Subject: Hand-sensing flying chick

Hello,

We sell toys through gift shops and want a small indoor toy helicopter shaped like a round pink chick. There is no remote control. A child of eight or older switches it on and lets go. It climbs, sinks slowly, and climbs again when a hand or the floor comes within 100 to 300 mm below it. It has to stay upright by itself, without its body spinning. We plan 500,000 a year.

The body should sit in a child's palm, so please keep it under 70 mm across. Ready to fly, the toy may be up to 165 mm tall, and anything that turns must stay within a 190 mm circle. It should weigh no more than 35 g, because it will bump into people and furniture. We want six minutes of flight from a charge, through an ordinary 5 V micro-USB B lead that plugs in at the back.

It will fly in living rooms, hit walls and hands, and drop about 1 m on to hard floors many times. After a knock it should be ready to fly again without tools. It must pass EN 71-1 and EN 62115, and the child must be able to switch it off by hand.

The maker is a toy moulder with an assembly line. Their sheet of least wall thicknesses for each plastic is binding. Assembly is by hand, with small presses, screwdrivers and soldering irons, and there is no room on the line for glue that has to cure.

Please send us a design that we can take to tooling.

Regards,
Product manager, gift toys

**Design reasoning**

## What has to be lifted

The limit is 35 g. I set 28 g as the aim, but my piece-by-piece estimate comes to 31 g, so the drive is sized for 31 g, or 0.30 N. To climb, it should lift a quarter more, 0.38 N.

A 170 mm disc has an area of 0.0227 m². Ideal hover power is 0.30^1.5 / √(2 × 1.2 × 0.0227) = 0.7 W. Small blades do about half as well, so I allow 1.4 W at the rotors.

The other loads are knocks on the blades, a 1 m drop (0.031 × 9.81 × 1 = 0.3 J) and about 1 W of motor heat inside a closed body.

## Staying upright without spinning

| Layout within the 190 mm circle | Result |
|---|---|
| One rotor and a tail rotor | With a 30 mm tail rotor the main one shrinks to 160 mm. It needs a second motor and a yaw sensor. |
| Four rotors | Each is at most 190 / 2.41 = 79 mm. Needs four motors and active balancing, and puts blades round the body where hands hold it. |
| Two coaxial rotors, two motors | A second 3.5 g motor brings 31 g to about 34.5 g. Yaw depends on how well the motors match. |
| **Two coaxial rotors, one motor** | Tooth counts fix equal, opposite speeds. It costs two small transfer gears. |

The last one wins. The lower blades work in the downwash, so they get 1° more pitch to balance the torques. There is no yaw trim in flight.

Each rotor has its own flybar instead of a gyro and actuators. The bar leads its blades by 42° and rocks their holder through two ball links. At full tilt the holders rock asin(sin 42° × sin 20°) = 13° below and 12° above.

## Keeping two heads apart

The holders pivot at heights of 81 and 120 mm, and each flybar 11.5 mm higher. Stops limit the bars to 20° below and 18° above. With both on their stops, the raised lower weight reaches 111.2 mm and the dropped upper weight 114.4 mm, so they pass by about 3 mm.

Each blade swings on a post, 30° ahead and 70° back, so that it gives way when it hits something. At 2,350 rpm a 0.7 g blade centred 50 mm out pulls with 0.0007 × 246² × 0.05 = 2.1 N, which straightens it again.

## One motor, two directions

An 8-tooth pinion drives the 30-tooth wheel of transfer gear A, which drives the same wheel on gear B. Each has a 10-tooth pinion for a 38-tooth output gear: A turns the outer tube, B the inner shaft. Both ratios are 30/8 × 38/10 = 14.25.

| | Hover | Full thrust |
|---|---|---|
| Rotor speed | 2,100 rpm | 2,350 rpm |
| Torque, both rotors | 6.3 mN m | 7.9 mN m |
| Motor current | 0.81 A | 1.0 A |

The 7 × 20 mm coreless motor gives 0.71 mN m/A above its 0.08 A idle current. At 1.0 A that is 0.71 × 0.92 × 14.25 × 0.85 = 7.9 mN m, with 15% lost in the gears. A single 38/8 stage would need more than 2 A in a hover and empty the cell in under three minutes.

The 2.0 mm brass tube runs in two brass bushes in the frame, and the 1.5 mm steel shaft inside the tube. Upper lift passes from the shaft's collar through a PTFE washer to the tube's gear. A second washer takes both rotors' lift, 0.38 N, to the lower bush.

## A light shell that survives the floor

The shells are impact polypropylene, 0.7 mm thick, with 0.9 mm soles. The moulder's least wall for ABS is 0.9 mm, which would add about 4 g and use up the mass limit. Fourteen tongues lap the seam and four screws close it. Six slots in the nape and six low in the back let the downwash sweep the motor.

## Pieces at 500,000 a year

At this volume moulds pay for nearly everything. Shapes need draft, even walls and gates away from running faces.

| Pieces | Material | Process |
|---|---|---|
| Two shells | PP | Moulded |
| Frame | PA6, for the motor's heat | Moulded, side cores at the ears |
| Pinion, transfer gears | PA6, which fills thin teeth | Moulded |
| Output gears, gear cover | Acetal, runs well on nylon and steel | Moulded |
| Hubs, links | Acetal | Moulded |
| Holders, caps | PA6 | Moulded |
| Four blades | PP | Moulded |
| Flybars with their weights | ABS | Moulded in one |
| Sensor hood | Carbon-black PP, stops infrared | Moulded |
| Outer tube | Brass C260, nickel plated | Cut and chamfered |
| Inner shaft, pins | Stainless steel 304 | Cold formed, knurled |
| Bushes | Brass C360 | Turned |
| Board | FR4 | Etched, reflowed |
| Foam tape | Foam | Die cut |

The tube stays plain because it runs in the bushes. It is gripped by six crush ribs in its gear and in its hub, which take up the scatter in sizes without glue.

Bought parts are the motor, cell, switch, socket, emitter, receiver, lamp, washers and 12 screws.

## Seeing a hand, and the wiring

A 940 nm emitter and a 38 kHz receiver look down through a window in the belly. A black hood keeps them apart, so that the beam can't reach the receiver inside the body. Switch and micro-USB socket face the back.

The 3.1 g cell stands 8.5 mm in front of the mast and the 3.5 g motor 8.2 mm behind it. Their moments, 26 and 29 g mm, nearly cancel.

Six wires run to motor, cell and lamp. Each pair passes an eye in the frame that keeps it off the gears. None crosses a moving joint.

## Assembly and service

1. Press bushes, pins and motor into the frame, then feed in the tube with its gear.
2. Press on the lower rotor with an anvil under the tube, while the gear case is open. Snap on its flybar and links.
3. Fit transfer gears, shaft and cover. Press on the upper rotor until the shaft meets the floor of its hub, then add flybar, pin and links.
4. Screw on the board, tape in the cell and solder the wires, the cell's last.
5. Lay the chassis in the rear shell and close the front.

Four screws open the body. Two screws free a rotor's cap to change its blades.

## Check against the brief

| Target | Verdict |
|---|---|
| 165 mm tall | Met: 149 mm with the upper flybar on its stop |
| 190 mm circle | Met: 170 mm |
| Body under 70 mm | Met: 59 mm over the wings |
| 35 g | 31 g estimated; to be weighed |
| Six minutes | To be tested. Lamp and emitter can add 0.07 A to the motor's 0.81 A: 100 mAh / 0.88 A = 6.8 min, so an eighth of the capacity is all the margin. If the test falls short, cell and tray must grow. Thicker walls eat into the margin: at the full 35 g a hover takes 0.73 × 35 / 31 + 0.08 + 0.07 = 0.97 A, which leaves 6.2 min, and the spare lift falls from a quarter to a tenth (0.38 / 0.34 N) |
| Upright, no spin | To be tested |
| Hand at 100 to 300 mm | To be tested |
| 1 m drops, ready after a knock | To be tested. Before that, the bending of tube and shaft in a fall on the rotor heads has to be worked out, and both made thicker if they would stay bent |
| EN 71-1, EN 62115 | To be tested. Blade edges are rounded and the cell is behind screws. With the rotors held, the motor can turn up to 3.7 V × 2.5 A = 9 W into heat, so the controller's program must cut it off |
| 5 V micro-USB B at the back, hand switch | Met: the socket's mouth lies 0.4 mm behind the panel's face, and the lever stands 2.9 mm out of it |
| Wall sheet | Missed. The shells are 0.7 mm in PP. Their feather dimples and wing folds are only 0.05 mm deep, which leaves 0.65 mm, for the moulder to confirm; at 0.3 mm deep they would leave 0.4 mm. The grooves in the crest leave only about 0.6 mm, which the moulder must confirm too. Gears, hubs and frame have thin walls too. Before release to tooling each must be held against the sheet's figures for PA6 and acetal, and made thicker where it falls short, at a cost in mass out of the 4 g in hand. The pinion has only about 0.35 mm between bore and tooth roots, and can gain wall only by new gearing: module, tooth counts and centre distances have to be worked out afresh. The model has neither the thicker walls nor the new gearing yet |
| No curing glue | Met: presses, snaps, screws, solder and tape |
| 500,000 a year | Not shown yet. The processes suit it, but tool output and hours of hand assembly have to be worked out |

Weak spots:

- An upper blade folded back more than 25° can brush the lower weight while both flybars lie on their stops. The controller, whose program is still to be written, must therefore take 2 s to bring the rotors up to hover speed, so that blades and bars straighten first: at 300 rpm a blade already pulls outward with 0.0007 × 31² × 0.05 = 0.034 N, five times its weight. The rotors reach that speed after 0.3 s and 0.7 of a turn, so a slow brush in the first turn is still possible, and a knock in flight can cause one at full speed. Both need a test; if a blade catches, the heads must stand farther apart, for which the height limit leaves 16 mm.
- Pinion and first wheel are both nylon, and the pinion turns at up to 33,500 rpm. They get a trace of grease, and their wear needs a life test.
- A hard push down on the mast goes into the gear cover. Two ribs from screw to screw stiffen it, but this too needs a test.

design.py (build123d, millimetres) builds the pieces and their assembly, and ends with product, the parts list, where each made piece names the folder of its shop programs. Its other words: bodies: what moves as one, the first standing still; joins: how the copies of a body hold; joints: a tree, each at 0 in the pose drawn; holds_by: the pair that keeps a setting, or hand, or load; stops: copies that meet at the end of a range; loops: pins that close a linkage; couples: gears, screws, belts and cables; cables: drawn only; order: each copy with the way it comes from, and how far; show: about six seconds of the product at work; yearly: how many are made in a year; spec: the ratings, loads, sizes and flows of such a product; drives: what moves each axis; balances: it walks, flies, swims or balances. Part 1 of 2:

FILE: design.py
"""Hand-sensing flying chick: a toy helicopter with two counter-rotating rotors on one motor."""

from functools import cache
from math import acos, asin, atan2, cos, degrees, pi, prod, radians, sin, sqrt, tan
from random import Random

from build123d import *


PLAY = 0.2  # across a moulded running fit
PRESS, KNURL_PRESS = 0.06, 0.02  # interference in plastics: of the hood on the emitter, and on a knurled shaft
CRUSH, CRUSH_RIBS, CRUSH_PLAY = 0.1, (6, 0.2), 0.04  # the tube and the motor's shaft are pressed into half-round ribs: interference, number and width, least play between them
SEAT_PRESS = 0.01  # in the frame, as a share of the diameter
RUN_PLAY = 0.08  # across a gear's bearing
STRAIGHT_SEAT = 2.5  # a seat has no draft over this depth

# ---- Body: two shells that part on y = 0. Crest, eyes, beak, tuft, wings and feet are moulded with them.
WALL = 0.7
SHELL_DRAFT, POST_DRAFT, CASE_DRAFT = 1, 0.6, 0.9
EQUATOR = 1  # each swelling is widest this far past the seam, so that the rim has draft
EGG = [(0, 7), (8, 7.3), (14.2, 8.3), (19.1, 10.7), (22.6, 14.4), (24.4, 19), (25.1, 26), (24.9, 34), (24, 41), (22.5, 47.5), (20.5, 53), (17.6, 57.5), (14, 61), (10, 63), (5, 64.3), (0, 64.7)]  # half width, height
EGG_DEPTH, EGG_FULL, NAPE = 0.88, 0.025, 0.28  # depth to width, and how much fuller the back is at the crown
WING_X, WING_DEPTH = 20, 1
WING = [(0, 16), (4.4, 17.3), (8, 21.4), (9.6, 27), (8.7, 31.6), (5.2, 35.8), (0, 37.4)]
WING_FOLDS = [(26.9, 26, 12), (26.2, 22.8, 32)]  # x, z and slope of the folds between the wing's feathers
TOE = [(0, -1.7), (3.5, -1), (4.8, 1.1), (5, 3.2), (4.8, 5.4), (4.3, 8), (3.2, 11.5), (0, 14)]
TOES = [(12.5, 0.02, 2.65, 2.45), (17.5, 0.26, 2.45, 1.5)]  # x, lean, and depth to width in front and at the heel, long enough for a slope of 10 degrees
TOE_FULL, SOLE_DRAFT = 0.08, 0.7
SOLE_T = 0.9  # the soles take every landing
EYE_AT, EYE_LEAN = (10.2, -13.2, 49.8), 0.12
EYE = [(0, -8.8), (4.7, -8), (7.4, -5.5), (8.1, -2), (7.3, 2.4), (4.7, 6.6), (0, 8.5)]
EYE_DEPTH, EYE_SLOPES = 0.55, (0.48, 0.37)  # the eye follows the head sideways and upward
SLANT_WALL = 1.2  # so that the wall of an eye and its socket is no thinner for its slope
SOCKET_SIZE, SOCKET_DEPTH, SOCKET_OUT = 1.2, 0.3, 2.1
BEAK_Y, BEAK_DEPTH = -19.4, 1.5
BEAK = [(0, 39.9), (3, 40.2), (4.2, 41.3), (3.4, 43), (1.8, 45.4), (0.7, 46.8), (0, 47.1)]
JAW_DEPTH, BEAK_ROOM_DEPTH = 1.35, 1.6
BEAK_ROOM = [(0, 39.6), (2, 40.3), (2.5, 41.6), (1.7, 43.4), (0, 44.6)]
JAW = [(0, 38), (2.2, 38.6), (3.7, 40.2), (3.4, 41.6), (0, 42.6)]
TUFT = [(0, 31), (2.9, 28.4), (5.3, 24.4), (6.6, 19.6)]  # right half of its outline
TUFT_HIGH, TUFT_BEVEL = 0.4, [(-18.5, 1.3), (-22.5, 0.85)]  # y and size of the outline behind and in front of the breast
TUFT_DIMPLES = [(0, 28.4, 3.2), (-2.1, 26, 3.2), (2.1, 26, 3.2), (-4, 22.3, 3.4), (-1.4, 22.3, 3.8), (1.4, 22.3, 3.8), (4, 22.3, 3.4)]  # x, z, length
# The crest's strands, left to right: x at the root, x and z at the tip, half thickness
CREST = [(-11.2, -16.2, 61, 2.2), (-9.9, -17.1, 64.4, 4.4), (-8.7, -15.6, 66.9, 5.2), (-7.5, -13.1, 67.9, 5.6), (-6.3, -10.7, 68.1, 5.9), (-5.1, -8.3, 68.9, 6.1), (-3.9, -6, 70.3, 6.3), (-2.6, -4, 72.2, 6.4), (-1.3, -1.8, 73.4, 6.4),
         (0.1, 0.5, 73.4, 6.4), (1.6, 2.8, 72.8, 6.3), (3.1, 4.8, 70.4, 6.1), (4.6, 6.7, 68.6, 5.8), (6.1, 8.7, 67.8, 5.4), (7.6, 10.7, 66.5, 4.9), (9.2, 12.2, 64.2, 4), (11, 14, 61.6, 2.2)]
CREST_SECTION = [(0, 1), (0.25, 0.985), (0.48, 0.93), (0.68, 0.82), (0.85, 0.63), (0.96, 0.36), (1, 0)]  # along and across a strand, as fractions
CREST_ROOT, CREST_RIB = 57, 0.55
# Feather dimples, row by row: height, length, first and last angle from the middle
BREAST_ROWS = [(53, 3, 66, 72), (49, 3.2, 62, 74), (45, 3.4, 58, 74), (41, 3.6, 50, 72), (37, 3.8, 14, 66), (33.6, 4, 0, 64), (29.4, 4, 0, 64), (25.6, 3.8, 0, 64), (21.9, 3.6, 0, 66), (18.4, 3.4, 0, 68), (15.2, 3.2, 0, 66), (12.5, 3, 0, 56)]
BACK_ROWS = [(57, 3.4, 45, 58), (53, 3.8, 38, 62), (48.5, 4, 35, 66), (44, 4, 0, 66), (39.5, 4, 0, 66), (35, 4, 30, 42), (30.5, 4, 30, 42), (26, 4, 30, 62)]
BROW_DIMPLES = [(2, 59.6, 50), (4.6, 61.2, 72), (1.8, 62.2, 82), (8.2, 61.3, 96), (12.8, 58.9, 122)]  # x, z, slant from upright
DIMPLE_PITCH, BACK_PITCH, DIMPLE_WIDE, DIMPLE_DEEP, BACK_DEEP = 2.8, 4.2, 1.25, 0.24, 0.16
DIMPLE_DIP = 0.05  # the spindles of these sizes are held off, and dip only this far into a shell, to spare its wall
MAST_HOLE, CREST_NOTCH = 3.2, (-0.4, 71.2, 56)  # the strands part in front of the mast: x and z of the notch, and its angle
WINDOW_Y, WINDOW_WIDE = (-10.5, 3.5), 6.6  # in the belly, for the sensor hood
VENT, VENT_PITCH, VENTS = (2.2, 10), 3.8, 6  # the downwash enters at the nape, sweeps the motor and leaves low in the back
VENT_ROWS = [(53.5, 9.5), (28, 17.5)]  # height, and the y at which the slots begin
EAR_X, HEEL_SCREW = 19, (12.4, 4.5)  # four screws close the body: two through the frame's ears, and one in each heel
BOSS_D, SPIGOT_D, WELL_D, WELL_FLOOR = 3.3, 2.6, 3, 1.2
TONGUE_WIDE, TONGUE_T, TONGUE_LONG, TONGUE_PLAY = 2.4, 1.1, 1.5, 0.12  # tongues of each shell in turn lap inside the other's rim
FRONT_TONGUES, REAR_TONGUES = ([56, 42, 13.5], [23]), ([49, 7.15], [31])  # their heights on the egg and on the wings
PEGS, PEG_D, PEG_LONG, PEG_BOSS_D = [(-6.2, 65), (7, 63.8)], 1.4, 2, 3.2
SEAT_Z, SEAT_WIDE = 61.5, 7.2  # ribs that hold the frame's column
RAIL_WIDE, RAIL_GRIP, RAIL_LEAD, RIB_T = 3.2, 2.5, 1, 0.8  # slotted ribs for the board; two of them flank the switch
MOTOR_KEEPER, CELL_KEEPER = (2.5, 1.2), (5, 4)  # ribs over the motor (high, lap) and over the cell (wide, lap)
PANEL_Y, PANEL_Z, PANEL = 15.5, 15.6, (23.2, 11.6)  # sunk panel in the back, for the switch and for the grip of a micro-USB plug
LAMP_AT, LAMP_LEGS = (-11.9, 1.7, 64.3), 3.5

# ---- Rotor heads. A hand of 1 turns anticlockwise from above (lower rotor), -1 clockwise (upper rotor).
LOWER_Z, UPPER_Z = 81, 120
RISE = 11.5  # from a holder's pivot to its flybar's, and between a link's balls
PHASE = 42  # a flybar leads its blades by this angle
HUB_D, HUB_BALL, HUB_SWELL, COLLAR_D, COLLAR_T = 3.6, 4.5, 4.2, 4.1, 1.3
LOWER_HUB_ENDS, UPPER_HUB_ENDS = (-4.2, 14.5), (-4.6, 14)
HUB_GRIP_Z = 5  # the middle of the lower hub's seat on the tube
NECK_Z, SHAFT_TOP_Z = 2, 5.8  # in the upper hub: where the shaft's neck begins, and the floor on which it stops
CROSS_HOLE_Z, CROSS_HOLE_D = 7, 1
TRUNNION_D, TRUNNION_X, GIRDLE_T = 1.8, 4.6, 2.2
JOURNAL_D, JOURNAL_Y, JOURNAL_THROAT = 1.6, 3.4, 1.45  # the lower flybar snaps over two journals of its hub
HOLDER_LONG, HOLDER_WIDE, HOLDER_END = 35.4, 8.6, 7
HOLDER_GAP, SPACER_LONG = 2, 15.2
BASE_T, CAP_T = 1, 1
HOLDER_WINDOW, CAP_WINDOW, CAP_PAD = (4.8, 5.6), (5.8, 6.5), 0.2
DOWEL_X, DOWEL_D = 6.2, 1.2  # they locate the cap
PIVOT_X, PIVOT_D, SCREW_SEAT, SCREW_SINK = 13.7, 2.9, 3.6, 0.2
CAP_DENT_X, CAP_DENT = 9.3, (2.8, 3.6, 0.25)
STOP_R, STOP_T, STOP_ANGLES = 3, 0.9, (52, 98)  # the curved rib that limits a blade's swing
STUD_R, STUD_ROOT, CUP_D, LINK_D = 8.3, 1.9, 3.8, 1.5
BALL_D, NECK_D, CUP_PLAY, CUP_MOUTH, CUP_FACE = 2, 1.2, 0.1, 1.85, 0.9  # the ball joints in the links' cups
CUP_SLIT, CUP_SLIT_DEEP = 0.8, 1.7  # it makes two jaws of each cup
FLYBAR_R, ROD_D, ROD_FLARE = 45, 1.8, (2.7, 2.5)  # the flare at a weight: across, long
# On these stops the weights pass each other by 3 mm, which leaves each bar 2 degrees for play
FLYBAR_TILT = {1: 20, -1: 18}
WEIGHT_D, WEIGHT_RIM = 9.4, 3.9
WEIGHT_T = 4.5  # the thickest that ABS is moulded
EYE_LONG, EYE_WIDE, EYE_T, CHEEK_D = 11.6, 7.2, 3, 4.2
EYE_BORE = HUB_BALL + PLAY  # across the bar
LOOP_HIGH, LOOP_T = 9.2, 1.3
PIN_D, PIN_PLAY, FLYBAR_PIN_LONG = 1, 0.15, 7

# ---- Blade: x runs out from its pivot, y toward its leading edge
ROOT_R, ROOT_NOTCH_R, ROOT_T, ROOT_FLAT, BLADE_T = 3.3, 2.35, 1.8, 4.2, 0.7
SWING_AHEAD, SWING_BACK = 30, 70
BLADE_CORNERS = [(7, 6.9, 2.5), (69.4, 2.4, 3), (71, -9.4, 2.5), (10.8, -12.1, 3)]  # x, y, radius
BLADE_NECK = (3.6, -2.4)
# x, height and pitch on the span axis, radius of camber
BLADE_ROWS = [(ROOT_FLAT, 1.1, 19.5, 30), (14, 1.5, 18.6, 30), (40, 1.3, 13.6, 27), (73, -0.3, 7, 24)]
LOWER_TRIM = 1  # more pitch for the lower blades, which work in the downwash, so that the two torques cancel
BLADE_ROUND, BLADE_ROUND_X = 0.25, 14  # the edges are rounded from here out, to spare the hand that meets them
BLADE_BLEND = 4.6  # the flat root twists into the first row over this length

TUBE_D, TUBE_WALL, TUBE_LONG, TUBE_EDGE = 2, 0.2, 84.5, 0.06
SHAFT_D, SHAFT_LONG, SHAFT_NECK_D, SHAFT_COLLAR = 1.5, 102, 1.3, (2.6, 0.5)  # the knurl on the neck passes the tube's bore
POINT = 0.12  # the chamfer on a pin or shaft, as a share of its diameter
MODULE, PRESSURE_ANGLE, BACKLASH = 0.3, 20, 0.04
DEDENDUM = 1.4  # the teeth are longer than usual, so that they overlap with the play of pins and bushes taken up
PINION, WHEEL, STEP, OUTPUT = (8, 0.35, 1.2), (30, 0, 1.2), (10, 0.3, 1.25), (38, -0.3, 0.9)  # teeth, profile shift, addendum
PINION_LONG, PINION_TEETH, PINION_FLOOR = 4.5, 2.7, 1.1
WHEEL_T, STEP_LONG, WHEEL_BOSS, OUTPUT_T, OUTPUT_HUB_D = 1.5, 3.1, (2.2, 0.2), 1.6, 3.6
WHEEL_GATE_R, OUTPUT_GATE_R = 2.3, 3.2  # the gears are gated on their webs, off the thrust faces
GATE_POCKET = (1.6, 0.5)  # a transfer gear's gate is sunk, as it passes under the tube's gear: across, deep
SHAFT_GEAR_LONG, SHAFT_GEAR_FOOT = 2.5, 0.35
TUBE_GEAR_LONG, TUBE_GEAR_FOOT, TUBE_GEAR_FLOOR = 4.1, 2.1, 0.5
WASHER_T, TUBE_WASHER, SHAFT_WASHER = 0.3, (2.2, 5), (1.6, 3)
CASE_Z, CASE_HIGH, CASE_WALL, CASE_ROOM, DECK_T = 26.6, 8, 0.8, 0.5, 0.9
DECK_Z = CASE_Z + CASE_HIGH
COVER_T, COVER_BOSS, COVER_RIB = 0.9, (3.2, 1.2), (1, 3)  # two ribs from screw to screw bear a push of 100 N on the mast
CASE_SCREW_SPAN, CASE_BOSS_D = (-7.9, 10.7), 2.8  # on the line from the mast through the wheels' mesh
GEAR_PIN_LONG, PIN_BOSS, PIN_SEATS, PIN_SEAT_PLAY = 11, (3, 1.9), (1.9, 1.3), 0.03  # the pins stand in blind holes, this deep in frame and cover
MOTOR_OUT, MOTOR_D, MOTOR_LONG, MOTOR_SHAFT, MOTOR_NOSE = 8.2, 7, 20, (1, 5), (2.5, 0.5)
POCKET_HIGH, POCKET_RING, POCKET_WALL, POCKET_GAP = 10, 3, 0.8, 5.2  # a ring and three fingers, between which the can lies bare
POCKET_PRESS, GRIP_RIB = 0.1, 0.8
COLUMN_D, COLUMN_TOP = 4.8, 67
BUSH_D, BUSH_BORE, BUSH_LONG, BUSH_FLANGE, BUSH_EDGE = 3.2, 2.1, 3, (4.2, 0.5), 0.15
ARM_HIGH, EAR_D, EAR_T = 4, 4.6, 1.5
LEG_X, LEG_D = 14.8, 2.5  # the two legs that carry the board
WIRE_EYES, WIRE_EYE = {"motor": (12.9, 4.2), "cell": (-11.4, -2.3), "lamp": (-11.4, 2.3)}, (2.2, 3.8)  # they keep the wires off gears and seam: bore, across
TRAY_Y, TRAY_WIDE, TRAY_T, TRAY_END_WIDE = -5, 11, 0.7, 3  # the cell's tray; its back wall's face is at TRAY_Y
TRAY_HIGH, TRAY_ROOM = (13, 8, 4), 0.5  # back, front and end walls; room for the pouch to swell
BODY_SCREW, CASE_SCREW, BLADE_SCREW = (1.4, 6, 2.7, 1.16), (1.2, 5, 2.3, 1), (1.2, 3.5, 2.4, 0.5)  # thread, length, head across and high

# ---- Electrics
BOARD_WIDE, BOARD_Y, BOARD_T, BOARD_Z, BOARD_CORNER = 24, (-5.6, 14.4), 0.6, 15.1, 0.6
BOARD_LUG, BOARD_NOSE = (1.8, 2.6), (3, 5, -10.4)  # half widths at the tip and at the root of a screw's lug; the same for the emitter's nose, and its y
CELL, CELL_STRIP, CELL_X, TAPE, TAPE_CORNER = (20, 5, 15), 2.5, -1, (10, 1, 11), 1
SWITCH, LEVER, SWITCH_TRAVEL, SWITCH_X, SWITCH_PITCH = (8.5, 3.5, 3.7), (2, 4, 1.5), 2, -6.2, 2.5
USB, USB_MOUTH, USB_X, USB_OUT = (7.5, 5, 2.4), (6.9, 1.85), 5.2, 0.7  # micro-USB B
USB_LEGS = [(2.5, -4.7), (3.4, -2.15)]  # the shell's solder legs, from the middle of the mouth
LED_D, LED_FLANGE, LED_HIGH, LED_PITCH = 3, 3.8, 5.2, 2.54  # T-1
EMITTER_AT = (0, -7.6)
RECEIVER_AT, RECEIVER, RECEIVER_LEGS = (0, -0.8), (5, 6.95, 2.8), 5.5
RECEIVER_LENS, LENS_OFF = 4, 0.8
HOOD_HIGH, HOOD_T, HOOD_STOP = 7.3, 0.7, 2.2  # it reaches from the board to the belly's window; the stop keeps the beam off the feet
HOOD_LAP = 0.8  # a rib at each side stands this far over the window's rim, which keeps the hood on the emitter
LEG, LEG_HOLE, WIRE_D, LAMP_WIRE_D, WIRE_HOLE = 0.5, 0.9, 0.8, 0.6, 0.8
WIRE_PADS = {"cell +": (-10.2, 7.4), "cell -": (-10.2, 5), "lamp +": (-10.2, 1.6), "lamp -": (-10.2, -0.8), "motor +": (10.2, 1.6), "motor -": (10.2, -0.8)}

# ---- Pose
LOWER_TURN, UPPER_TURN, LOWER_TILT, UPPER_TILT = -41, 8, -20, 17
LOWER_SWINGS, UPPER_SWINGS = (5, 25), (-10, -8)  # ahead of straight


def centres(one, other):
    """The distance between two gears in mesh."""
    pressure = working = radians(PRESSURE_ANGLE)
    teeth = one[0] + other[0]
    for _ in range(20):
        working -= (tan(working) - working - tan(pressure) + pressure - 2 * tan(pressure) * (one[1] + other[1]) / teeth) / tan(working) ** 2
    return MODULE * teeth / 2 * cos(pressure) / cos(working)


def polar(radius, angle):
    return radius * cos(radians(angle)), radius * sin(radians(angle))


TRANSFER_OUT = centres(STEP, OUTPUT)
A_ANGLE = 90 - degrees(acos((TRANSFER_OUT**2 + MOTOR_OUT**2 - centres(PINION, WHEEL) ** 2) / (2 * TRANSFER_OUT * MOTOR_OUT)))
B_ANGLE = A_ANGLE - 2 * degrees(asin(centres(WHEEL, WHEEL) / 2 / TRANSFER_OUT))
MOTOR_AT, A_AT, B_AT = (0, MOTOR_OUT), polar(TRANSFER_OUT, A_ANGLE), polar(TRANSFER_OUT, B_ANGLE)
MESH_ANGLE = (A_ANGLE + B_ANGLE) / 2
CASE_SCREWS = [polar(out, MESH_ANGLE) for out in CASE_SCREW_SPAN]
MOTOR_Z = DECK_Z + DECK_T
COLLAR_Z = CASE_Z + SHAFT_GEAR_LONG
TUBE_GEAR_Z = COLLAR_Z + SHAFT_COLLAR[1] + WASHER_T
TUBE_Z = TUBE_GEAR_Z + TUBE_GEAR_FLOOR
SHAFT_Z = UPPER_Z + SHAFT_TOP_Z - SHAFT_LONG
BOARD_TOP = BOARD_Z + BOARD_T
CELL_Y = TRAY_Y - TAPE[1] - CELL[1] / 2
EAR_SCREWS, HEEL_SCREWS = ([(way * x, z) for way in (-1, 1)] for x, z in ((EAR_X, DECK_Z), HEEL_SCREW))
SWITCH_AT = (SWITCH_X, BOARD_Y[1] - SWITCH[1] / 2)
USB_AT = (USB_X, BOARD_Y[1] + USB_OUT)
ON_END = (Align.CENTER, Align.CENTER, Align.MIN)
HANGING = (Align.CENTER, Align.CENTER, Align.MAX)


# ================================================================ Body
def half_outline(profile):
    return Edge.make_spline([Vector(p) for p in profile], [Vector(1, 0), Vector(-1, 0)], scale=False)


def swelling(profile, depth, wall=0.0, lean=0.0, slopes=(0, 0), facing=-1, full=0.0, skirt=0.0, crown=0.0):
    """A loft through level, oval ribs whose half widths follow profile, a little more than the half that faces -y.
    With wall, the room inside it. It leans in x, its back slopes in y along x and z, full squares the ovals,
    crown deepens the upper ones, and with skirt its flanks run on backward from the widest line."""
    outline, widest, ribs = half_outline(profile), max(r for r, _ in profile), []
    flatten = (depth * widest - wall) / (widest - wall)
    spots = [(outline @ (k / 200), outline % (k / 200)) for k in range(201)]
    spots = [(p.X - wall * way.Y, p.Y + wall * way.X) for p, way in spots if p.X - wall * way.Y > 0.3]
    unit = [((1 + full * sin(2 * a) ** 2) * cos(a), (1 + full * sin(2 * a) ** 2) * sin(a)) for a in map(radians, range(0, 181, 15) if skirt else range(-30, 211, 15))]
    for r, z in (spots[round(k * (len(spots) - 1) / 20)] for k in range(21)):
        oval = [(r * x, r * y * (flatten + crown * (z / profile[-1][1]) ** 4)) for x, y in unit]
        points = [Vector(x - lean * z, facing * y + slopes[0] * x + slopes[1] * z, z) for x, y in oval]
        back = [points[-1], *(points[k] + Vector(way * 0.03 * skirt, skirt, 0) for k, way in ((-1, -1), (0, 1)) if skirt), points[0]]
        ribs.append(Wire([Edge.make_spline(points, parameters=list(range(len(points)))), *map(Edge.make_line, back, back[1:])]))
    return Solid.make_loft(ribs)


def to_seam(solid, wall):
    """The front half. A room runs a little past the seam."""
    return solid.split(Plane.XZ.offset(-PLAY if wall > 0 else 0), Keep.TOP)


def both_sides(solid):
    return [solid, solid.mirror(Plane.YZ)]


@cache
def egg(front, wall=0.0):
    return to_seam(swelling(EGG, EGG_DEPTH, wall, full=EGG_FULL, crown=0 if front else NAPE).translate((0, EQUATOR, 0)), wall)


@cache
def wing(wall=0.0):
    return to_seam(swelling(WING, WING_DEPTH, wall).translate((WING_X, EQUATOR, 0)), wall)


@cache
def foot(front, wall=0.0):
    """Two toes side by side that run up into the belly, cut flat for the sole."""
    with BuildPart() as part:
        for x, lean, toe, heel in TOES:
            add(to_seam(swelling(TOE, toe if front else heel, wall, lean, full=TOE_FULL).translate((x, EQUATOR, 0)), wall))
        split(bisect_by=Plane((0, 0, SOLE_T if wall else 0), z_dir=(0, tan(radians(SOLE_DRAFT)), 1)))
    return part.part.solid()


def strand(root_x, tip_x, tip_z, thick, grow):
    """A cut through the crest along one strand."""
    root, out = Vector(root_x, EQUATOR, CREST_ROOT), Vector(0, -(thick + grow + EQUATOR), 0)
    up = Vector(tip_x - root_x, 0, tip_z - CREST_ROOT)
    up += up.normalized() * grow
    points = [root + out * across + up * along for along, across in CREST_SECTION]
    return Wire([Edge.make_spline(points, parameters=list(range(len(points)))), Edge.make_line(points[-1], root), Edge.make_line(root, points[0])])


@cache
def crest(wall=0.0):
    """A fan of strands: a groove at each row of CREST and a rib between each two. Inside it is smooth."""
    if wall:
        return to_seam(Solid.make_loft([strand(*row, -wall - CREST_RIB / 3) for row in CREST[1:-1]], ruled=True), wall)
    grooves = [strand(*row, -CREST_RIB / 2) for row in CREST]
    ribs = [strand(*((a + b) / 2 for a, b in zip(*pair)), CREST_RIB / 2) for pair in zip(CREST, CREST[1:])]
    with BuildPart() as fan:
        add([to_seam(Solid.make_loft(cuts), 0) for cuts in zip(grooves, ribs, grooves[1:])])
    return fan.part.solid()


def eye(wall=0.0):
    return swelling(EYE, EYE_DEPTH, wall * SLANT_WALL, EYE_LEAN, EYE_SLOPES, skirt=4 * wall).translate(EYE_AT)


def socket(wall=0.0):
    outline = [(r * SOCKET_SIZE, z * SOCKET_SIZE) for r, z in EYE]
    return swelling(outline, SOCKET_DEPTH, -wall * SLANT_WALL, EYE_LEAN, EYE_SLOPES, facing=1).translate(Vector(EYE_AT) - Vector(0, SOCKET_OUT, 0))


def tuft():
    """A low pad on the breast, with a bevelled edge."""
    middle = (TUFT[0][1] + 2 * TUFT[-1][1]) / 3
    with BuildPart() as pad:
        for y, size in TUFT_BEVEL:
            with BuildSketch(Plane.XZ.offset(-y)) as outline:
                with BuildLine():
                    arch = Spline([(x * size, middle + (z - middle) * size) for x, z in (*((-x, z) for x, z in TUFT[:0:-1]), *TUFT)])
                    Line(arch @ 1, arch @ 0)
                make_face()
                fillet(outline.vertices(), 1)
        loft()
        add(egg(True, -TUFT_HIGH), mode=Mode.INTERSECT)
    return pad.part.solid()


@cache
def egg_outline():
    outline = half_outline(EGG)
    return [outline @ (k / 400) for k in range(401)]


def egg_width(z):
    return min(egg_outline(), key=lambda p: abs(p.Y - z)).X


@cache
def dimple_tool(long, wide, deep):
    """A spindle along x that leaves a dimple of these sizes where it dips below z = 0."""
    radius = (wide * wide / 4 + deep * deep) / (2 * deep)
    tip = long / 2 * sqrt(radius / deep)
    with BuildPart() as tool:
        with BuildSketch(Plane.XZ):
            with BuildLine():
                ThreePointArc((-tip, 0), (0, radius), (tip, 0))
                Line((tip, 0), (-tip, 0))
            make_face()
        revolve(axis=Axis.X)
    return tool.part.solid().translate((0, 0, radius - deep))


def dimple(on, x, z, slant, long, wide=DIMPLE_WIDE, deep=DIMPLE_DEEP, dip=DIMPLE_DIP):
    """A dimple in the front of a solid, at x and z; slant is its angle from upright, seen from the front.
    Its spindle is shaped for the depth deep, and dips in as far as dip."""
    point, normal = min(on.find_intersection_points(Axis((x, -40, z), (0, 1, 0))), key=lambda hit: hit[0].Y)
    along = Vector(cos(radians(slant)), 0, -sin(radians(slant))).cross(normal)
    return dimple_tool(long, wide, deep).moved(Plane(point, along, normal).location * Pos(0, 0, deep - dip))


def feathers(rows, pitch, front):
    """Staggered rows of dimples that run down the body, each a little off its place, as feathers lie."""
    scatter, tools = Random(1), []
    for number, (height, long, first, last) in enumerate(rows):
        step = degrees(pitch / egg_width(height))
        for k in range(-20, 20):
            angle = (k + number % 2 / 2) * step
            if not first <= abs(angle) <= last:
                continue
            turn, z = radians(angle + scatter.uniform(-0.08, 0.08) * step), height + scatter.uniform(-0.6, 0.6)
            x, flare = egg_width(z) * sin(turn), (egg_width(z + 1) - egg_width(z - 1)) / 2
            slant = degrees(atan2(flare * sin(turn), 1)) - (x if front and abs(x) < 14 and z > 28 else 0)
            if not (front and near_tuft(x, z)):
                tools.append(dimple(egg(front), x, z, slant, round(long * scatter.choice((0.8, 1, 1)), 1), deep=DIMPLE_DEEP if front else BACK_DEEP))
    return tools


def near_tuft(x, z):
    (_, top), *_, (wide, bottom) = TUFT
    return bottom - 1.4 < z < top + 1.4 and abs(x) < min(wide, wide * (top - z) / (top - bottom) + 1.4) + 0.9


@cache
def figure(front, wall=0.0):
    """One half of the chick, solid, facing -y; with wall, the room inside it."""
    with BuildPart() as half:
        add(egg(front, wall))
        if front:
            add(both_sides(socket(wall)), mode=Mode.SUBTRACT)
            add(both_sides(eye(wall)))
            for outline, depth in [(BEAK_ROOM, BEAK_ROOM_DEPTH)] if wall else [(BEAK, BEAK_DEPTH), (JAW, JAW_DEPTH)]:
                add(swelling(outline, depth).translate((0, BEAK_Y, 0)))
            if not wall:
                add(tuft())
        add([*both_sides(wing(wall)), *both_sides(foot(front, wall)), crest(wall)])
        if not wall:
            folds = [dimple(wing(), x, z, 90 + slope, 3.6, 1.3, 0.3) for x, z, slope in WING_FOLDS]
            marks = [tool for fold in folds for tool in both_sides(fold)]
            if front:
                marks += feathers(BREAST_ROWS, DIMPLE_PITCH, front)
                marks += [dimple(egg(front), way * x, z, way * slant, 3, 1) for x, z, slant in BROW_DIMPLES for way in (-1, 1)]
                marks += [dimple(egg(True, -TUFT_HIGH), x, z, -1.6 * x, long, 1.4, 0.34, dip=0.34) for x, z, long in TUFT_DIMPLES]  # the pad is thick enough for their full depth
            else:
                marks += feathers(BACK_ROWS, BACK_PITCH, front)
            add(marks, mode=Mode.SUBTRACT)
    return half.part


def post(x, z, d, end, start=-22):
    """A round post along y with draft, d across at its end."""
    grow = abs(end - start) * tan(radians(POST_DRAFT))
    return Solid.make_cone(d / 2, d / 2 + grow, abs(end - start), Plane((x, end, z), z_dir=(0, start - end, 0)))


def panel_pocket(wall=0.0):
    with BuildPart() as pocket:
        with BuildSketch(Plane.XZ.offset(PANEL_Y - wall)):
            with Locations((0, PANEL_Z)):
                RectangleRounded(PANEL[0] + 2 * wall, PANEL[1] + 2 * wall, 2 + wall)
        extrude(amount=10, taper=-2 * SHELL_DRAFT)
    return pocket.part


def lamp_slot(wide, z0, z1, taper=0.0):
    """A prism round the lamp's axis that runs on to the seam."""
    x, y, z = LAMP_AT
    with BuildPart() as slot:
        with BuildSketch(Plane.XY.offset(z + z0)):
            with Locations((x, -y + 2)):
                SlotCenterToCenter(4, wide, rotation=90)
        extrude(amount=z1 - z0, taper=taper)
    return slot.part.solid()


def tongue_planes(front):
    """A plane across the rim at each tongue: its origin on the wall's inside, x inward and y past the seam."""
    planes = []
    for profile, middle, heights in zip((EGG, WING), (0, WING_X), FRONT_TONGUES if front else REAR_TONGUES):
        outline = half_outline(profile)
        for z in heights:
            along = min((k / 400 for k in range(401)), key=lambda t: abs((outline @ t).Y - z))
            at, run = outline @ along, outline % along
            for way in (-1, 1):
                inward = Vector(-way * run.Y, 0, run.X)
                planes.append(Plane(Vector(way * (middle + at.X), 0, at.Y) + inward * WALL, inward, inward.cross(Vector(0, 1, 0))))
    return planes


def tongue_ribs(front):
    """The rib on the wall from which each tongue stands."""
    with BuildPart() as ribs:
        for plane in tongue_planes(front):
            with BuildSketch(Plane(plane.origin, plane.x_dir, (0, -1, 0))):
                with Locations((TONGUE_T, 0)):
                    Rectangle(TONGUE_T + WALL, TONGUE_WIDE, align=(Align.MAX, Align.CENTER))
            extrude(amount=22, taper=-POST_DRAFT)
    return ribs.part


@cache
def shell_outside(front):
    """What the mould's cavity forms, facing -y."""
    with BuildPart() as outside:
        add(figure(front))
        if not front:
            add(to_seam(lamp_slot(LED_FLANGE + 2 * WALL + PLAY, -3, 2.2), 0))
            add(panel_pocket(), mode=Mode.SUBTRACT)
    return outside.part


@cache
def shell_room(front):
    """What the mould's core forms, facing -y: the room, less the bosses and ribs that stand in it."""
    with BuildPart() as seat:
        with BuildSketch(Plane.XZ.offset(0.8)):
            with Locations((0, SEAT_Z)):
                Rectangle(SEAT_WIDE, RIB_T)
        extrude(amount=14, taper=-POST_DRAFT)
        with Locations((0, 0, SEAT_Z)):
            Cylinder(COLUMN_D / 2 + PLAY / 2, 4, mode=Mode.SUBTRACT)
    corner = BOARD_Y[0] if front else -BOARD_Y[1]
    edges = [way * (BOARD_WIDE / 2 - RIB_T) for way in (-1, 1)]
    with BuildPart() as rails:
        guides, grips = ((RAIL_WIDE + 1, RIB_T), edges, RAIL_WIDE), ((RIB_T, RAIL_WIDE), edges + [2 * SWITCH_X - edges[0]] * (not front), BOARD_T + PLAY)
        for size, xs, slot in (guides, grips):
            with BuildSketch(Plane.XZ.offset(-corner - RAIL_GRIP)):
                with Locations(*((x, BOARD_Z + BOARD_T / 2) for x in xs)):
                    Rectangle(*size)
            extrude(amount=22 + corner + RAIL_GRIP, taper=-POST_DRAFT)
            with Locations((0, corner - PLAY / 2, BOARD_Z + BOARD_T / 2)):
                Box(BOARD_WIDE + PLAY, 10, slot, align=(Align.CENTER, Align.MIN, Align.CENTER), mode=Mode.SUBTRACT)
            with BuildSketch(Plane.XZ.offset(RAIL_LEAD - corner - RAIL_GRIP)):
                with Locations((0, BOARD_Z + BOARD_T / 2)):
                    Rectangle(BOARD_WIDE + PLAY, slot)
            extrude(amount=-RAIL_LEAD, taper=-25, mode=Mode.SUBTRACT)
    with BuildPart() as room:
        add(figure(front, WALL))
        add(tongue_ribs(front), mode=Mode.SUBTRACT)
        add([seat.part, rails.part], mode=Mode.SUBTRACT)
        for screws, end in ((EAR_SCREWS, -EAR_T / 2), (HEEL_SCREWS, 0)):
            add([post(x, z, BOSS_D if front else WELL_D + 2 * WALL, end) for x, z in screws], mode=Mode.SUBTRACT)
        add([post(x, z, PEG_BOSS_D, -PLAY / 2, -9) for x, z in PEGS], mode=Mode.SUBTRACT)
        if front:
            with BuildSketch(Plane.XZ.offset(CELL[1] / 2 - CELL_Y - CELL_KEEPER[1])):
                with Locations((0, MOTOR_Z + CELL[2] + TRAY_ROOM + RIB_T / 2)):
                    Rectangle(CELL_KEEPER[0], RIB_T)
            extrude(amount=14, taper=-POST_DRAFT, mode=Mode.SUBTRACT)
        else:
            with BuildSketch(Plane.XZ.offset(MOTOR_OUT + MOTOR_D / 2 - MOTOR_KEEPER[1])):
                with Locations((0, MOTOR_Z + MOTOR_LONG + PLAY + MOTOR_KEEPER[0] / 2)):
                    Rectangle(RIB_T, MOTOR_KEEPER[0])
            extrude(amount=10, taper=-POST_DRAFT, mode=Mode.SUBTRACT)
            add([panel_pocket(WALL), lamp_slot(LED_FLANGE + 2 * WALL, -1.2, 4).split(Plane.XZ.offset(PLAY / 2))], mode=Mode.SUBTRACT)
    return room.part


def shell_notches(front):
    """Openings in the seam and blind holes, which the core forms."""
    with BuildPart() as notches:
        with Locations((0, 0, 72)):
            Cylinder(MAST_HOLE / 2, 10)
        with BuildSketch(Plane.XY.offset(5)):
            with Locations((0, sum(WINDOW_Y) / (2 if front else -2))):
                SlotOverall(WINDOW_Y[1] - WINDOW_Y[0], WINDOW_WIDE, rotation=90)
        extrude(amount=5)
        if front:
            with Locations(Plane.XZ.offset(-EAR_T)):
                with Locations(*EAR_SCREWS, *HEEL_SCREWS):
                    Cone(*tapered(0.72 * BODY_SCREW[0], BODY_SCREW[1] + 1.5, POST_DRAFT), align=ON_END)
            x, z, angle = CREST_NOTCH
            with BuildSketch(Plane.XZ) as notch:
                with Locations((x, z)):
                    Polygon((0, 0), polar(5, 90 - angle / 2), polar(5, 90 + angle / 2), align=None)
                fillet(notch.vertices().sort_by(Axis.Y)[0], 0.3)
            extrude(amount=5)
        else:
            add([Solid.make_cylinder((SPIGOT_D + PIN_PLAY) / 2, EAR_T, Plane((x, EAR_T / 2, z), z_dir=(0, -1, 0))) for x, z in HEEL_SCREWS])
            add([lamp_slot(LED_D + PLAY / 2, 0.5, 7), lamp_slot(LED_FLANGE + PLAY / 2, -PLAY / 4, 1 + PLAY / 4)])
            with Locations((LAMP_AT[0], 0, LAMP_AT[2] - 1)):
                Box(1.2, 2 * (LAMP_AT[1] + LED_FLANGE / 2 - 0.1), 3)  # for the lamp's legs
            add([Solid.make_cylinder((PEG_D + PIN_PLAY) / 2, PEG_LONG + 1.2, Plane((x, 0.5, z), z_dir=(0, -1, 0))) for x, z in PEGS])
    return notches.part


def shell_studs(front):
    """What stands out past the seam: the tongues, and on the front shell four spigots and two pegs."""
    with BuildPart() as studs:
        if front:
            with Locations(Plane.XZ.offset(EAR_T)):
                with Locations(*EAR_SCREWS, *HEEL_SCREWS):
                    Cylinder(SPIGOT_D / 2, 1.5 * EAR_T - 0.1, align=HANGING)
                with Locations(*PEGS):
                    Cylinder(PEG_D / 2, EAR_T + PEG_LONG, align=HANGING)
            chamfer(studs.edges().filter_by(GeomType.CIRCLE).filter_by(lambda e: e.center().Y > 0), 0.25)
        for plane in tongue_planes(front):
            with BuildSketch(plane):
                Polygon((TONGUE_PLAY, 0), (TONGUE_T, 0), (TONGUE_T, TONGUE_LONG), (TONGUE_T - WALL, TONGUE_LONG), align=None)
            extrude(amount=TONGUE_WIDE / 2, both=True)
    return studs.part


def shell_holes():
    """Holes through the rear shell, which the cavity forms: screw wells, ports for socket and switch, and vents."""
    with BuildPart() as holes:
        for x, z in EAR_SCREWS + HEEL_SCREWS:
            add([post(x, z, WELL_D, -EAR_T / 2 - WELL_FLOOR), post(x, z, BODY_SCREW[0] + PLAY, -PLAY, -3)])
        with BuildSketch(Plane.XZ.offset(PANEL_Y - WALL - 0.1)):
            with Locations((USB_X, BOARD_Z + BOARD_T + USB[2] / 2)):
                RectangleRounded(USB[0] + 0.6, USB[2] + 0.6, 0.6)
            with Locations((SWITCH_X, BOARD_Z + BOARD_T + SWITCH[2] / 2)):
                RectangleRounded(LEVER[0] + SWITCH_TRAVEL + 1, LEVER[2] + 1, 0.5)
        extrude(amount=2 * WALL)
        for z, y in VENT_ROWS:
            with BuildSketch(Plane.XZ.offset(y)):
                with Locations((0, z)):
                    with GridLocations(VENT_PITCH, 0, VENTS, 1):
                        RectangleRounded(*VENT, 0.7)
            extrude(amount=23 - y, taper=-POST_DRAFT)
    return holes.part


def make_front_shell():
    with BuildPart() as shell:
        add(shell_outside(True))
        add(shell_room(True), mode=Mode.SUBTRACT)
        add(shell_studs(True))
        add(shell_notches(True), mode=Mode.SUBTRACT)
    return shell.part


def make_rear_shell():
    with BuildPart() as shell:
        add(shell_outside(False))
        add(shell_room(False), mode=Mode.SUBTRACT)
        add(shell_studs(False))
        add([shell_notches(False), shell_holes()], mode=Mode.SUBTRACT)
        mirror(about=Plane.XZ, mode=Mode.REPLACE)
    return shell.part


# ================================================================ Rotor heads
def hub_bore(hand):
    """Radius and height along a hub's bore, from its lead-in on. The lower hub's has draft from the middle of its ribs to both ends.
    The upper hub's has draft, grips the shaft, steps down to its neck and ends blind."""
    slope = tan(radians(POST_DRAFT))
    if hand > 0:
        (foot, top), seat, low = LOWER_HUB_ENDS, (TUBE_D + CRUSH_PLAY) / 2, HUB_GRIP_Z
        upper = [(seat + (top - low) * slope, top)]
    else:
        foot, seat, neck, low = UPPER_HUB_ENDS[0], (SHAFT_D - KNURL_PRESS) / 2, (SHAFT_NECK_D - KNURL_PRESS) / 2, 0
        upper = [(seat, NECK_Z + PLAY), (neck, NECK_Z + 2.5 * PLAY), (neck, SHAFT_TOP_Z)]
    mouth = seat + (low - foot) * slope
    return [(mouth + 0.12, foot), (mouth, foot + 0.3), (seat, low), *upper]


def crush_ribs(low, high, d=TUBE_D):
    """Straight ribs in a drafted bore. They flatten as the tube or shaft enters, so that they grip over the whole scatter of the sizes and don't split the hub."""
    count, wide = CRUSH_RIBS
    with BuildPart() as ribs:
        with Locations((0, 0, low)):
            with PolarLocations((d - CRUSH + wide) / 2, count):
                Cylinder(wide / 2, high - low, align=ON_END)
        chamfer(ribs.edges().filter_by(GeomType.CIRCLE), wide / 3)
    return ribs.part


def axle(d, reach):
    """Two stubs along x, with a lead-in at each end."""
    with BuildPart() as stubs:
        Cylinder(d / 2, 2 * reach, rotation=(0, 90, 0))
        chamfer(stubs.edges().filter_by(GeomType.CIRCLE), 0.2)
    return stubs.part


def hub(foot, top, hand):
    """A post on the mast with a girdle and two trunnions for the holder, and a ball on which the flybar rocks about y:
    the lower one on two journals, the upper one on a pin. Above and below the ball the post is the flybar's stop."""
    with BuildPart() as part:
        with Locations((0, 0, foot)):
            Cylinder(HUB_D / 2, top - foot, align=ON_END)
            if hand > 0:
                Cylinder(COLLAR_D / 2, COLLAR_T, align=ON_END)
        Cylinder(HUB_BALL / 2, GIRDLE_T)
        add(axle(TRUNNION_D, TRUNNION_X), rotation=(0, 0, -hand * PHASE))
        with Locations((0, 0, RISE)):
            Sphere(HUB_BALL / 2)
            if hand > 0:
                add(axle(JOURNAL_D, JOURNAL_Y), rotation=(0, 0, 90))
        if hand < 0:
            with Locations((0, 0, CROSS_HOLE_Z)):
                Sphere(HUB_SWELL / 2)
            for z, d in ((RISE, PIN_D - KNURL_PRESS), (CROSS_HOLE_Z, CROSS_HOLE_D)):
                with Locations(Plane.XZ.shift_origin((0, 0, z))):
                    Cylinder(d / 2, 2 * HUB_BALL, mode=Mode.SUBTRACT)
        with BuildSketch(Plane.XZ):
            bore = hub_bore(hand)
            Polygon((0, foot), *bore, (0, bore[-1][1]), align=None)
        revolve(axis=Axis.Z, mode=Mode.SUBTRACT)
        if hand > 0:
            add(crush_ribs(HUB_GRIP_Z - STRAIGHT_SEAT, HUB_GRIP_Z + STRAIGHT_SEAT))
    return part.part


def make_lower_hub():
    return hub(*LOWER_HUB_ENDS, 1)


def make_upper_hub():
    return hub(*UPPER_HUB_ENDS, -1)


def ball_stud(angle):
    """A ball on a tapered arm that points away from the mast."""
    with BuildPart() as stud:
        with BuildSketch(Plane.XZ):
            Polygon((3, 0), (STUD_R, 0), (STUD_R, NECK_D / 2), (STUD_R - 1.5, NECK_D / 2), (4.4, STUD_ROOT / 2), (3, STUD_ROOT / 2), align=None)
        revolve(axis=Axis.X)
        with Locations((STUD_R, 0, 0)):
            Sphere(BALL_D / 2, rotation=(0, 0, 90))
    return stud.part.solid().rotate(Axis.Z, angle)


def holder_outline(window=HOLDER_WINDOW):
    with BuildSketch() as outline:
        Polygon(*[(x * way, y * way) for way in (1, -1) for x, y in ((HOLDER_LONG / 2, -HOLDER_END / 2), (HOLDER_LONG / 2, HOLDER_END / 2), (0, HOLDER_WIDE / 2))], align=None)
        fillet(outline.vertices().filter_by(lambda v: abs(v.X) > 1), HOLDER_END / 2 - 0.3)
        RectangleRounded(*window, 1.2, mode=Mode.SUBTRACT)
    return outline.sketch


def holder_base(hand):
    """The lower plate, with the cradles for the hub's trunnions, a post and a stop for each blade, and two ball studs."""
    floor = -HOLDER_GAP / 2
    with BuildSketch() as rib:
        with BuildLine():
            first, last = STOP_ANGLES
            inner, outer = (CenterArc((0, 0), STOP_R + way * STOP_T / 2, hand * first, hand * (last - first)) for way in (-1, 1))
            for end in (0, 1):
                Line(inner @ end, outer @ end)
        make_face()
    with BuildPart() as base:
        extrude(Pos(0, 0, floor - BASE_T) * holder_outline(), BASE_T)
        fillet(base.faces().sort_by(Axis.Z)[0].outer_wire().edges(), 0.3)
        with BuildSketch(Plane.XY.offset(floor)):
            add(holder_outline())
            Rectangle(SPACER_LONG, 2 * HOLDER_WIDE, mode=Mode.INTERSECT)
            with PolarLocations(PIVOT_X, 2):
                Circle(PIVOT_D / 2)
                add(rib.sketch)
        extrude(amount=HOLDER_GAP)
        with PolarLocations(DOWEL_X, 2):
            Cylinder(DOWEL_D / 2, HOLDER_GAP / 2 + CAP_T - 0.2, align=ON_END)
        chamfer(base.edges().group_by(Axis.Z)[-1], 0.15)
        add([ball_stud(90), ball_stud(-90)])
        with BuildSketch(Plane.YZ):
            with Locations((0, 1)):
                SlotCenterToCenter(2, TRUNNION_D + PLAY, rotation=90)
        extrude(amount=TRUNNION_X + PLAY / 2, both=True, mode=Mode.SUBTRACT)
        with PolarLocations(PIVOT_X, 2):
            Hole(0.4 * BLADE_SCREW[0])
    return base.part


def make_lower_holder():
    return holder_base(1)


def make_upper_holder():
    return holder_base(-1)


def make_holder_cap():
    with BuildPart() as cap:
        extrude(holder_outline(CAP_WINDOW), CAP_T)
        fillet(cap.faces().sort_by(Axis.Z)[-1].outer_wire().edges(), 0.4)
        with BuildSketch():
            add(holder_outline(CAP_WINDOW))
            Rectangle(SPACER_LONG, 2 * HOLDER_WIDE, mode=Mode.INTERSECT)
        extrude(amount=CAP_T + CAP_PAD)
        with Locations((0, 0, CAP_T)):
            with PolarLocations(PIVOT_X, 2):
                CounterBoreHole((BLADE_SCREW[0] + PLAY) / 2, SCREW_SEAT / 2, SCREW_SINK)
            with PolarLocations(DOWEL_X, 2):
                Hole((DOWEL_D + PIN_PLAY) / 2)
        with BuildSketch(Plane.XY.offset(CAP_T)):
            with PolarLocations(CAP_DENT_X, 2):
                RectangleRounded(*CAP_DENT[:2], 0.6)
        extrude(amount=-CAP_DENT[2], mode=Mode.SUBTRACT)
    return cap.part


def blade_line(x, y, hand):
    """The height of a blade's middle surface."""
    weights = [prod((x - other[0]) / (row[0] - other[0]) for other in BLADE_ROWS if other is not row) for row in BLADE_ROWS]
    height, pitch, camber = (sum(w * row[k] for w, row in zip(weights, BLADE_ROWS)) for k in (1, 2, 3))
    return blade_blend(x) * (height + y * tan(radians(pitch + LOWER_TRIM * (hand > 0))) - y * y / (2 * camber))


def blade_blend(x):
    t = min(max((x - ROOT_FLAT) / BLADE_BLEND, 0), 1)
    return t * (2 - t)


def blade_sheet(hand, top, bottom, y0=-14, y1=8, end=BLADE_ROWS[-1][0]):
    """Lofts from the root out to end, between two heights that are functions of x and y."""
    def cut(x):
        ys = [y0 + (y1 - y0) * k / 4 for k in range(5)]
        above, below = ([Vector(x, hand * y, level(x, y)) for y in ys] for level in (top, bottom))
        return Wire([*(Edge.make_spline(p, parameters=list(range(5))) for p in (above, below)), *(Edge.make_line(above[k], below[k]) for k in (0, -1))])

    stations = (ROOT_FLAT, ROOT_FLAT + BLADE_BLEND, end)
    return [Solid.make_loft([cut(a + (b - a) * k / 5) for k in range(6)]) for a, b in zip(stations, stations[1:])]


def blade(hand):
    """A cambered, twisted blade on a flat root, whose notch rides on the holder's stop."""
    def half(x, y):
        slope = blade_line(x, y + 0.5, hand) - blade_line(x, y - 0.5, hand)
        return (ROOT_T + (BLADE_T - ROOT_T) * blade_blend(x)) / 2 * sqrt(1 + slope**2)

    ahead, back = STOP_ANGLES[0] - SWING_AHEAD, STOP_ANGLES[1] + SWING_BACK
    with BuildSketch() as plan:
        with BuildLine():
            Polyline(polar(ROOT_NOTCH_R, ahead), polar(ROOT_R + 0.3, ahead), *(c[:2] for c in BLADE_CORNERS), BLADE_NECK, polar(ROOT_R, -60))
            ThreePointArc(polar(ROOT_R, -60), (-ROOT_R, 0), polar(ROOT_R, back))
            Line(polar(ROOT_R, back), polar(ROOT_NOTCH_R, back))
            ThreePointArc(polar(ROOT_NOTCH_R, back), (0, ROOT_NOTCH_R), polar(ROOT_NOTCH_R, ahead))
        make_face()
        for x, y, radius in BLADE_CORNERS:
            fillet(plan.vertices().sort_by_distance((x, y, 0))[0], radius)
        Circle((PIVOT_D + PLAY) / 2, mode=Mode.SUBTRACT)
        if hand < 0:
            mirror(about=Plane.XZ, mode=Mode.REPLACE)
    with BuildPart() as part:
        with Locations((ROOT_FLAT, 0, 0)):
            Box(10, 12, ROOT_T, align=(Align.MAX, Align.CENTER, Align.CENTER))
        add(blade_sheet(hand, lambda x, y: blade_line(x, y, hand) + half(x, y), lambda x, y: blade_line(x, y, hand) - half(x, y)))
        extrude(plan.sketch, 12, both=True, mode=Mode.INTERSECT)
        root = part.part.split(Plane.YZ.offset(BLADE_ROUND_X), Keep.BOTTOM)
        split(bisect_by=Plane.YZ.offset(BLADE_ROUND_X))
        fillet(part.faces().sort_by(SortBy.AREA)[-2:].edges().filter_by(lambda e: e.center().X > BLADE_ROUND_X + 1), BLADE_ROUND)
        add(root)
    return part.part


def make_lower_blade():
    return blade(1)


def make_upper_blade():
    return blade(-1)


def loop_arch(grow):
    """The outline of the upper flybar's loop, across the bar: its inner edge."""
    wide, high = EYE_BORE / 2 - 0.1 + grow, LOOP_HIGH - LOOP_T + grow
    with BuildSketch(Plane.YZ) as arch:
        with BuildLine():
            curve = Spline((-wide, 0), (-0.88 * wide, 0.55 * high), (-0.5 * wide, 0.9 * high), (0, high), (0.5 * wide, 0.9 * high), (0.88 * wide, 0.55 * high), (wide, 0))
            Line(curve @ 1, curve @ 0)
        make_face()
    return arch.sketch


def flybar_bearing(hand):
    """Across the eye's cheeks: a hole for the upper bar's pin, or a keyhole that snaps down over the lower hub's journals."""
    with BuildSketch(Plane.XZ) as bearing:
        Circle(((JOURNAL_D if hand > 0 else PIN_D) + PIN_PLAY) / 2)
        if hand > 0:
            side = [(JOURNAL_THROAT / 2, 0), (JOURNAL_THROAT / 2, -JOURNAL_D / 2), (JOURNAL_D * 0.7, -CHEEK_D / 2)]
            Polygon(*((-x, z) for x, z in side), *side[::-1], align=None)
    return bearing.sketch

def flybar(hand):
    """A rod with a weight at each end, an eye round the hub and two ball studs. The upper one carries a loop.
    At full tilt the eye's rim meets the hub at both ends, so that the pivot's play adds nothing to the angle."""
    tilt = radians(FLYBAR_TILT[hand])
    flare = FLYBAR_R - WEIGHT_D / 2 + 0.3
    with BuildPart() as weight:
        with BuildSketch(Plane.XZ) as section:
            with BuildLine():
                rim = WEIGHT_D / 2 - 0.1
                for way in (1, -1):
                    TangentArc((0, way * WEIGHT_T / 2), (rim, way * WEIGHT_RIM / 2), tangent=(1, 0))
                ThreePointArc((rim, WEIGHT_RIM / 2), (WEIGHT_D / 2, 0), (rim, -WEIGHT_RIM / 2))
                Line((0, -WEIGHT_T / 2), (0, WEIGHT_T / 2))
            make_face()
            fillet(section.vertices().group_by(Axis.X)[-1], 0.5)
        revolve(axis=Axis.Z)
    with BuildPart() as bar:
        with BuildSketch():
            Ellipse(EYE_LONG / 2, EYE_WIDE / 2, rotation=0)
        extrude(amount=EYE_T / 2, both=True)
        fillet(bar.edges().filter_by(GeomType.ELLIPSE), 0.4)
        with BuildSketch():
            Polygon((3.5, 0), (FLYBAR_R, 0), (flare, ROD_FLARE[0] / 2), (flare - ROD_FLARE[1], ROD_D / 2), (8, ROD_D / 2), (5.2, 1.4), (3.5, 1.1), align=None)
            mirror(about=Plane.YZ)
        revolve(axis=Axis.X)
        Cylinder(CHEEK_D / 2, EYE_WIDE + 0.3, rotation=(90, 0, 0))
        with PolarLocations(FLYBAR_R, 2):
            add(weight.part)
        add([ball_stud(way * 90 - hand * PHASE) for way in (1, -1)])
        with BuildSketch():
            Ellipse((HUB_D + EYE_T * sin(tilt)) / 2 / cos(tilt), EYE_BORE / 2)
        extrude(amount=CHEEK_D, both=True, mode=Mode.SUBTRACT)
        if hand < 0:
            add(flybar_loop())
        extrude(flybar_bearing(hand), EYE_WIDE / 2 + PLAY, both=True, mode=Mode.SUBTRACT)
    return bar.part


def loop_wedge():
    """The loop's two flat sides, which lean together for draft."""
    with BuildPart() as wedge:
        with BuildSketch(Plane.XZ.offset(-EYE_WIDE)):
            Trapezoid(LOOP_T + 0.1, LOOP_HIGH + 1, 89.2, align=(Align.CENTER, Align.MIN))
        extrude(amount=2 * EYE_WIDE)
    return wedge.part


def flybar_loop():
    with BuildPart() as loop:
        extrude(loop_arch(LOOP_T), LOOP_T, both=True)
        extrude(loop_arch(0), LOOP_T, both=True, mode=Mode.SUBTRACT)
        add(loop_wedge(), mode=Mode.INTERSECT)
        split(bisect_by=Plane.XY.offset(0.9))
        fillet(loop.edges().filter_by(lambda e: e.length > LOOP_HIGH).group_by(SortBy.LENGTH)[-1], 0.4)
    return loop.part


def make_lower_flybar():
    return flybar(1)


def make_upper_flybar():
    return flybar(-1)


def cup_rooms():
    """In each cup of a link: the socket, its lead-in and the slit."""
    socket_r = (BALL_D + CUP_PLAY) / 2
    lip = sqrt(socket_r**2 - CUP_MOUTH**2 / 4)
    with BuildPart() as rooms:
        with Locations((0, 0, 0), (0, 0, RISE)):
            Sphere(socket_r, rotation=(0, 90, 0))
            with Locations(Plane((-lip + 0.05, 0, 0), z_dir=(-1, 0, 0))):
                Cone(CUP_MOUTH / 2 - 0.04, CUP_MOUTH / 2 + 0.36, 0.5, align=ON_END)
            with Locations((-CUP_FACE, 0, 0)):
                Box(CUP_SLIT_DEEP, CUP_SLIT, CUP_D + 0.4, align=(Align.MIN, Align.CENTER, Align.CENTER))
    return rooms.part


def make_link():
    """A shank along z with a slit cup at each end; the cups open toward -x, and their jaws spring over the balls."""
    with BuildPart() as link:
        with BuildSketch(Plane.XZ):
            Polygon((0, 1), (1.4, 1), (LINK_D / 2, 3.2), (LINK_D / 2, RISE - 3.2), (1.4, RISE - 1), (0, RISE - 1), align=None)
        revolve(axis=Axis.Z)
        with Locations((0, 0, 0), (0, 0, RISE)):
            Sphere(CUP_D / 2, rotation=(0, 90, 0))
        split(bisect_by=Plane.YZ)
        extrude(link.faces().filter_by(Plane.YZ), CUP_FACE, dir=(-1, 0, 0))
        add(cup_rooms(), mode=Mode.SUBTRACT)
    return link.part


# ================================================================ Drive
def tip_radius(gear):
    return MODULE * (gear[0] / 2 + gear[2])


def teeth(gear):
    """An involute spur gear with one tooth on +x."""
    count, shift, _ = gear
    pressure = radians(PRESSURE_ANGLE)
    base, root, tip = MODULE * count / 2 * cos(pressure), MODULE * (count / 2 - DEDENDUM + shift), tip_radius(gear)

    def half_angle(radius):
        roll = acos(min(base / radius, 1))
        return degrees((pi / 2 + 2 * shift * tan(pressure) - BACKLASH / MODULE) / count + tan(pressure) - pressure - tan(roll) + roll)

    start = max(base, root + 0.02)
    radii = [start + (tip - start) * f for f in (0, 0.2, 0.55, 1)]
    with BuildSketch() as outline:
        with BuildLine():
            for k in range(count):
                middle, foot = 360 * k / count, half_angle(start)
                for way in (-1, 1):
                    Line(polar(root, middle + way * foot), polar(start, middle + way * foot))
                    Spline([polar(r, middle + way * half_angle(r)) for r in radii])
                ThreePointArc(*(polar(tip, middle + way * half_angle(tip)) for way in (-1, 0, 1)))
                ThreePointArc(polar(root, middle + foot), polar(root, middle + 180 / count), polar(root, middle + 360 / count - foot))
        make_face()
    return outline.sketch


def lead_in_bore(d, long, blind=False):
    """A bore along z from 0 to long, with a lead-in at each end; a blind one has a flat floor at 0."""
    with BuildPart() as bore:
        with BuildSketch(Plane.XZ):
            floor = [(d / 2, 0)] if blind else [(d / 2 + 0.08, 0), (d / 2, 0.2)]
            Polygon((0, 0), *floor, (d / 2, long - 0.2), (d / 2 + 0.08, long), (0, long), align=None)
        revolve(axis=Axis.Z)
    return bore.part


def gate_pocket():
    """A dent in a transfer gear's wheel, beside the thrust boss."""
    with BuildPart() as pocket:
        with Locations((WHEEL_GATE_R, 0, -WHEEL_T / 2)):
            Cone(*tapered(*GATE_POCKET, 10), align=ON_END)
    return pocket.part


def make_pinion():
    """Pressed on until the motor's shaft meets the floor of its ribbed bore."""
    with BuildPart() as pinion:
        extrude(teeth(PINION), PINION_TEETH)
        with Locations((0, 0, PINION_TEETH)):
            Cylinder(tip_radius(PINION) + 0.05, PINION_LONG - PINION_TEETH, align=ON_END)
        with Locations((0, 0, PINION_LONG)):
            Cone(*tapered(MOTOR_SHAFT[0] + CRUSH_PLAY, PINION_LONG - PINION_FLOOR, POST_DRAFT), rotation=(180, 0, 0), align=ON_END, mode=Mode.SUBTRACT)
        add(crush_ribs(PINION_FLOOR - PLAY, PINION_LONG - PLAY, MOTOR_SHAFT[0]))
    return pinion.part


def make_transfer_gear():
    """A wheel with a small pinion above it and a thrust boss below; turned over, it drives the other rotor."""
    below, above = WHEEL_T / 2 + WHEEL_BOSS[1], WHEEL_T / 2 + STEP_LONG
    with BuildPart() as gear:
        extrude(teeth(WHEEL), WHEEL_T / 2, both=True)
        extrude(teeth(STEP), above)
        Cylinder(WHEEL_BOSS[0] / 2, below, align=HANGING)
        add(gate_pocket(), mode=Mode.SUBTRACT)
        with Locations((0, 0, -below)):
            add(lead_in_bore(PIN_D + RUN_PLAY, below + above), mode=Mode.SUBTRACT)
    return gear.part


def output_gear(foot, long):
    with BuildPart() as gear:
        extrude(Pos(0, 0, foot) * teeth(OUTPUT), OUTPUT_T)
        Cylinder(OUTPUT_HUB_D / 2, long, align=ON_END)
    return gear.part


def make_tube_gear():
    """The tube stops on a shoulder in its bore, through which the inner shaft runs clear."""
    with BuildPart() as gear:
        add(output_gear(TUBE_GEAR_FOOT, TUBE_GEAR_LONG))
        with Locations((0, 0, TUBE_GEAR_LONG)):
            Cone(*tapered(TUBE_D + CRUSH_PLAY, TUBE_GEAR_LONG - TUBE_GEAR_FLOOR, POST_DRAFT), rotation=(180, 0, 0), align=ON_END, mode=Mode.SUBTRACT)
        add(crush_ribs(TUBE_GEAR_FLOOR - PLAY, TUBE_GEAR_LONG - 2 * PLAY))
        Hole((SHAFT_D + PIN_PLAY) / 2)
    return gear.part


def make_shaft_gear():
    """Pressed up against the shaft's collar."""
    with BuildPart() as gear:
        add(output_gear(SHAFT_GEAR_FOOT, SHAFT_GEAR_LONG))
        add(lead_in_bore(SHAFT_D - KNURL_PRESS, SHAFT_GEAR_LONG), mode=Mode.SUBTRACT)
    return gear.part


def make_outer_tube():
    with BuildPart() as tube:
        Cylinder(TUBE_D / 2, TUBE_LONG, align=ON_END)
        chamfer(tube.edges().filter_by(GeomType.CIRCLE), TUBE_EDGE)
        Hole(TUBE_D / 2 - TUBE_WALL)
    return tube.part


def pin_profile(d, long):
    """Radius and height along a pin with a point at each end."""
    point = POINT * d
    return [(0, 0), (d / 2 - point, 0), (d / 2, point), (d / 2, long - point), (d / 2 - point, long), (0, long)]
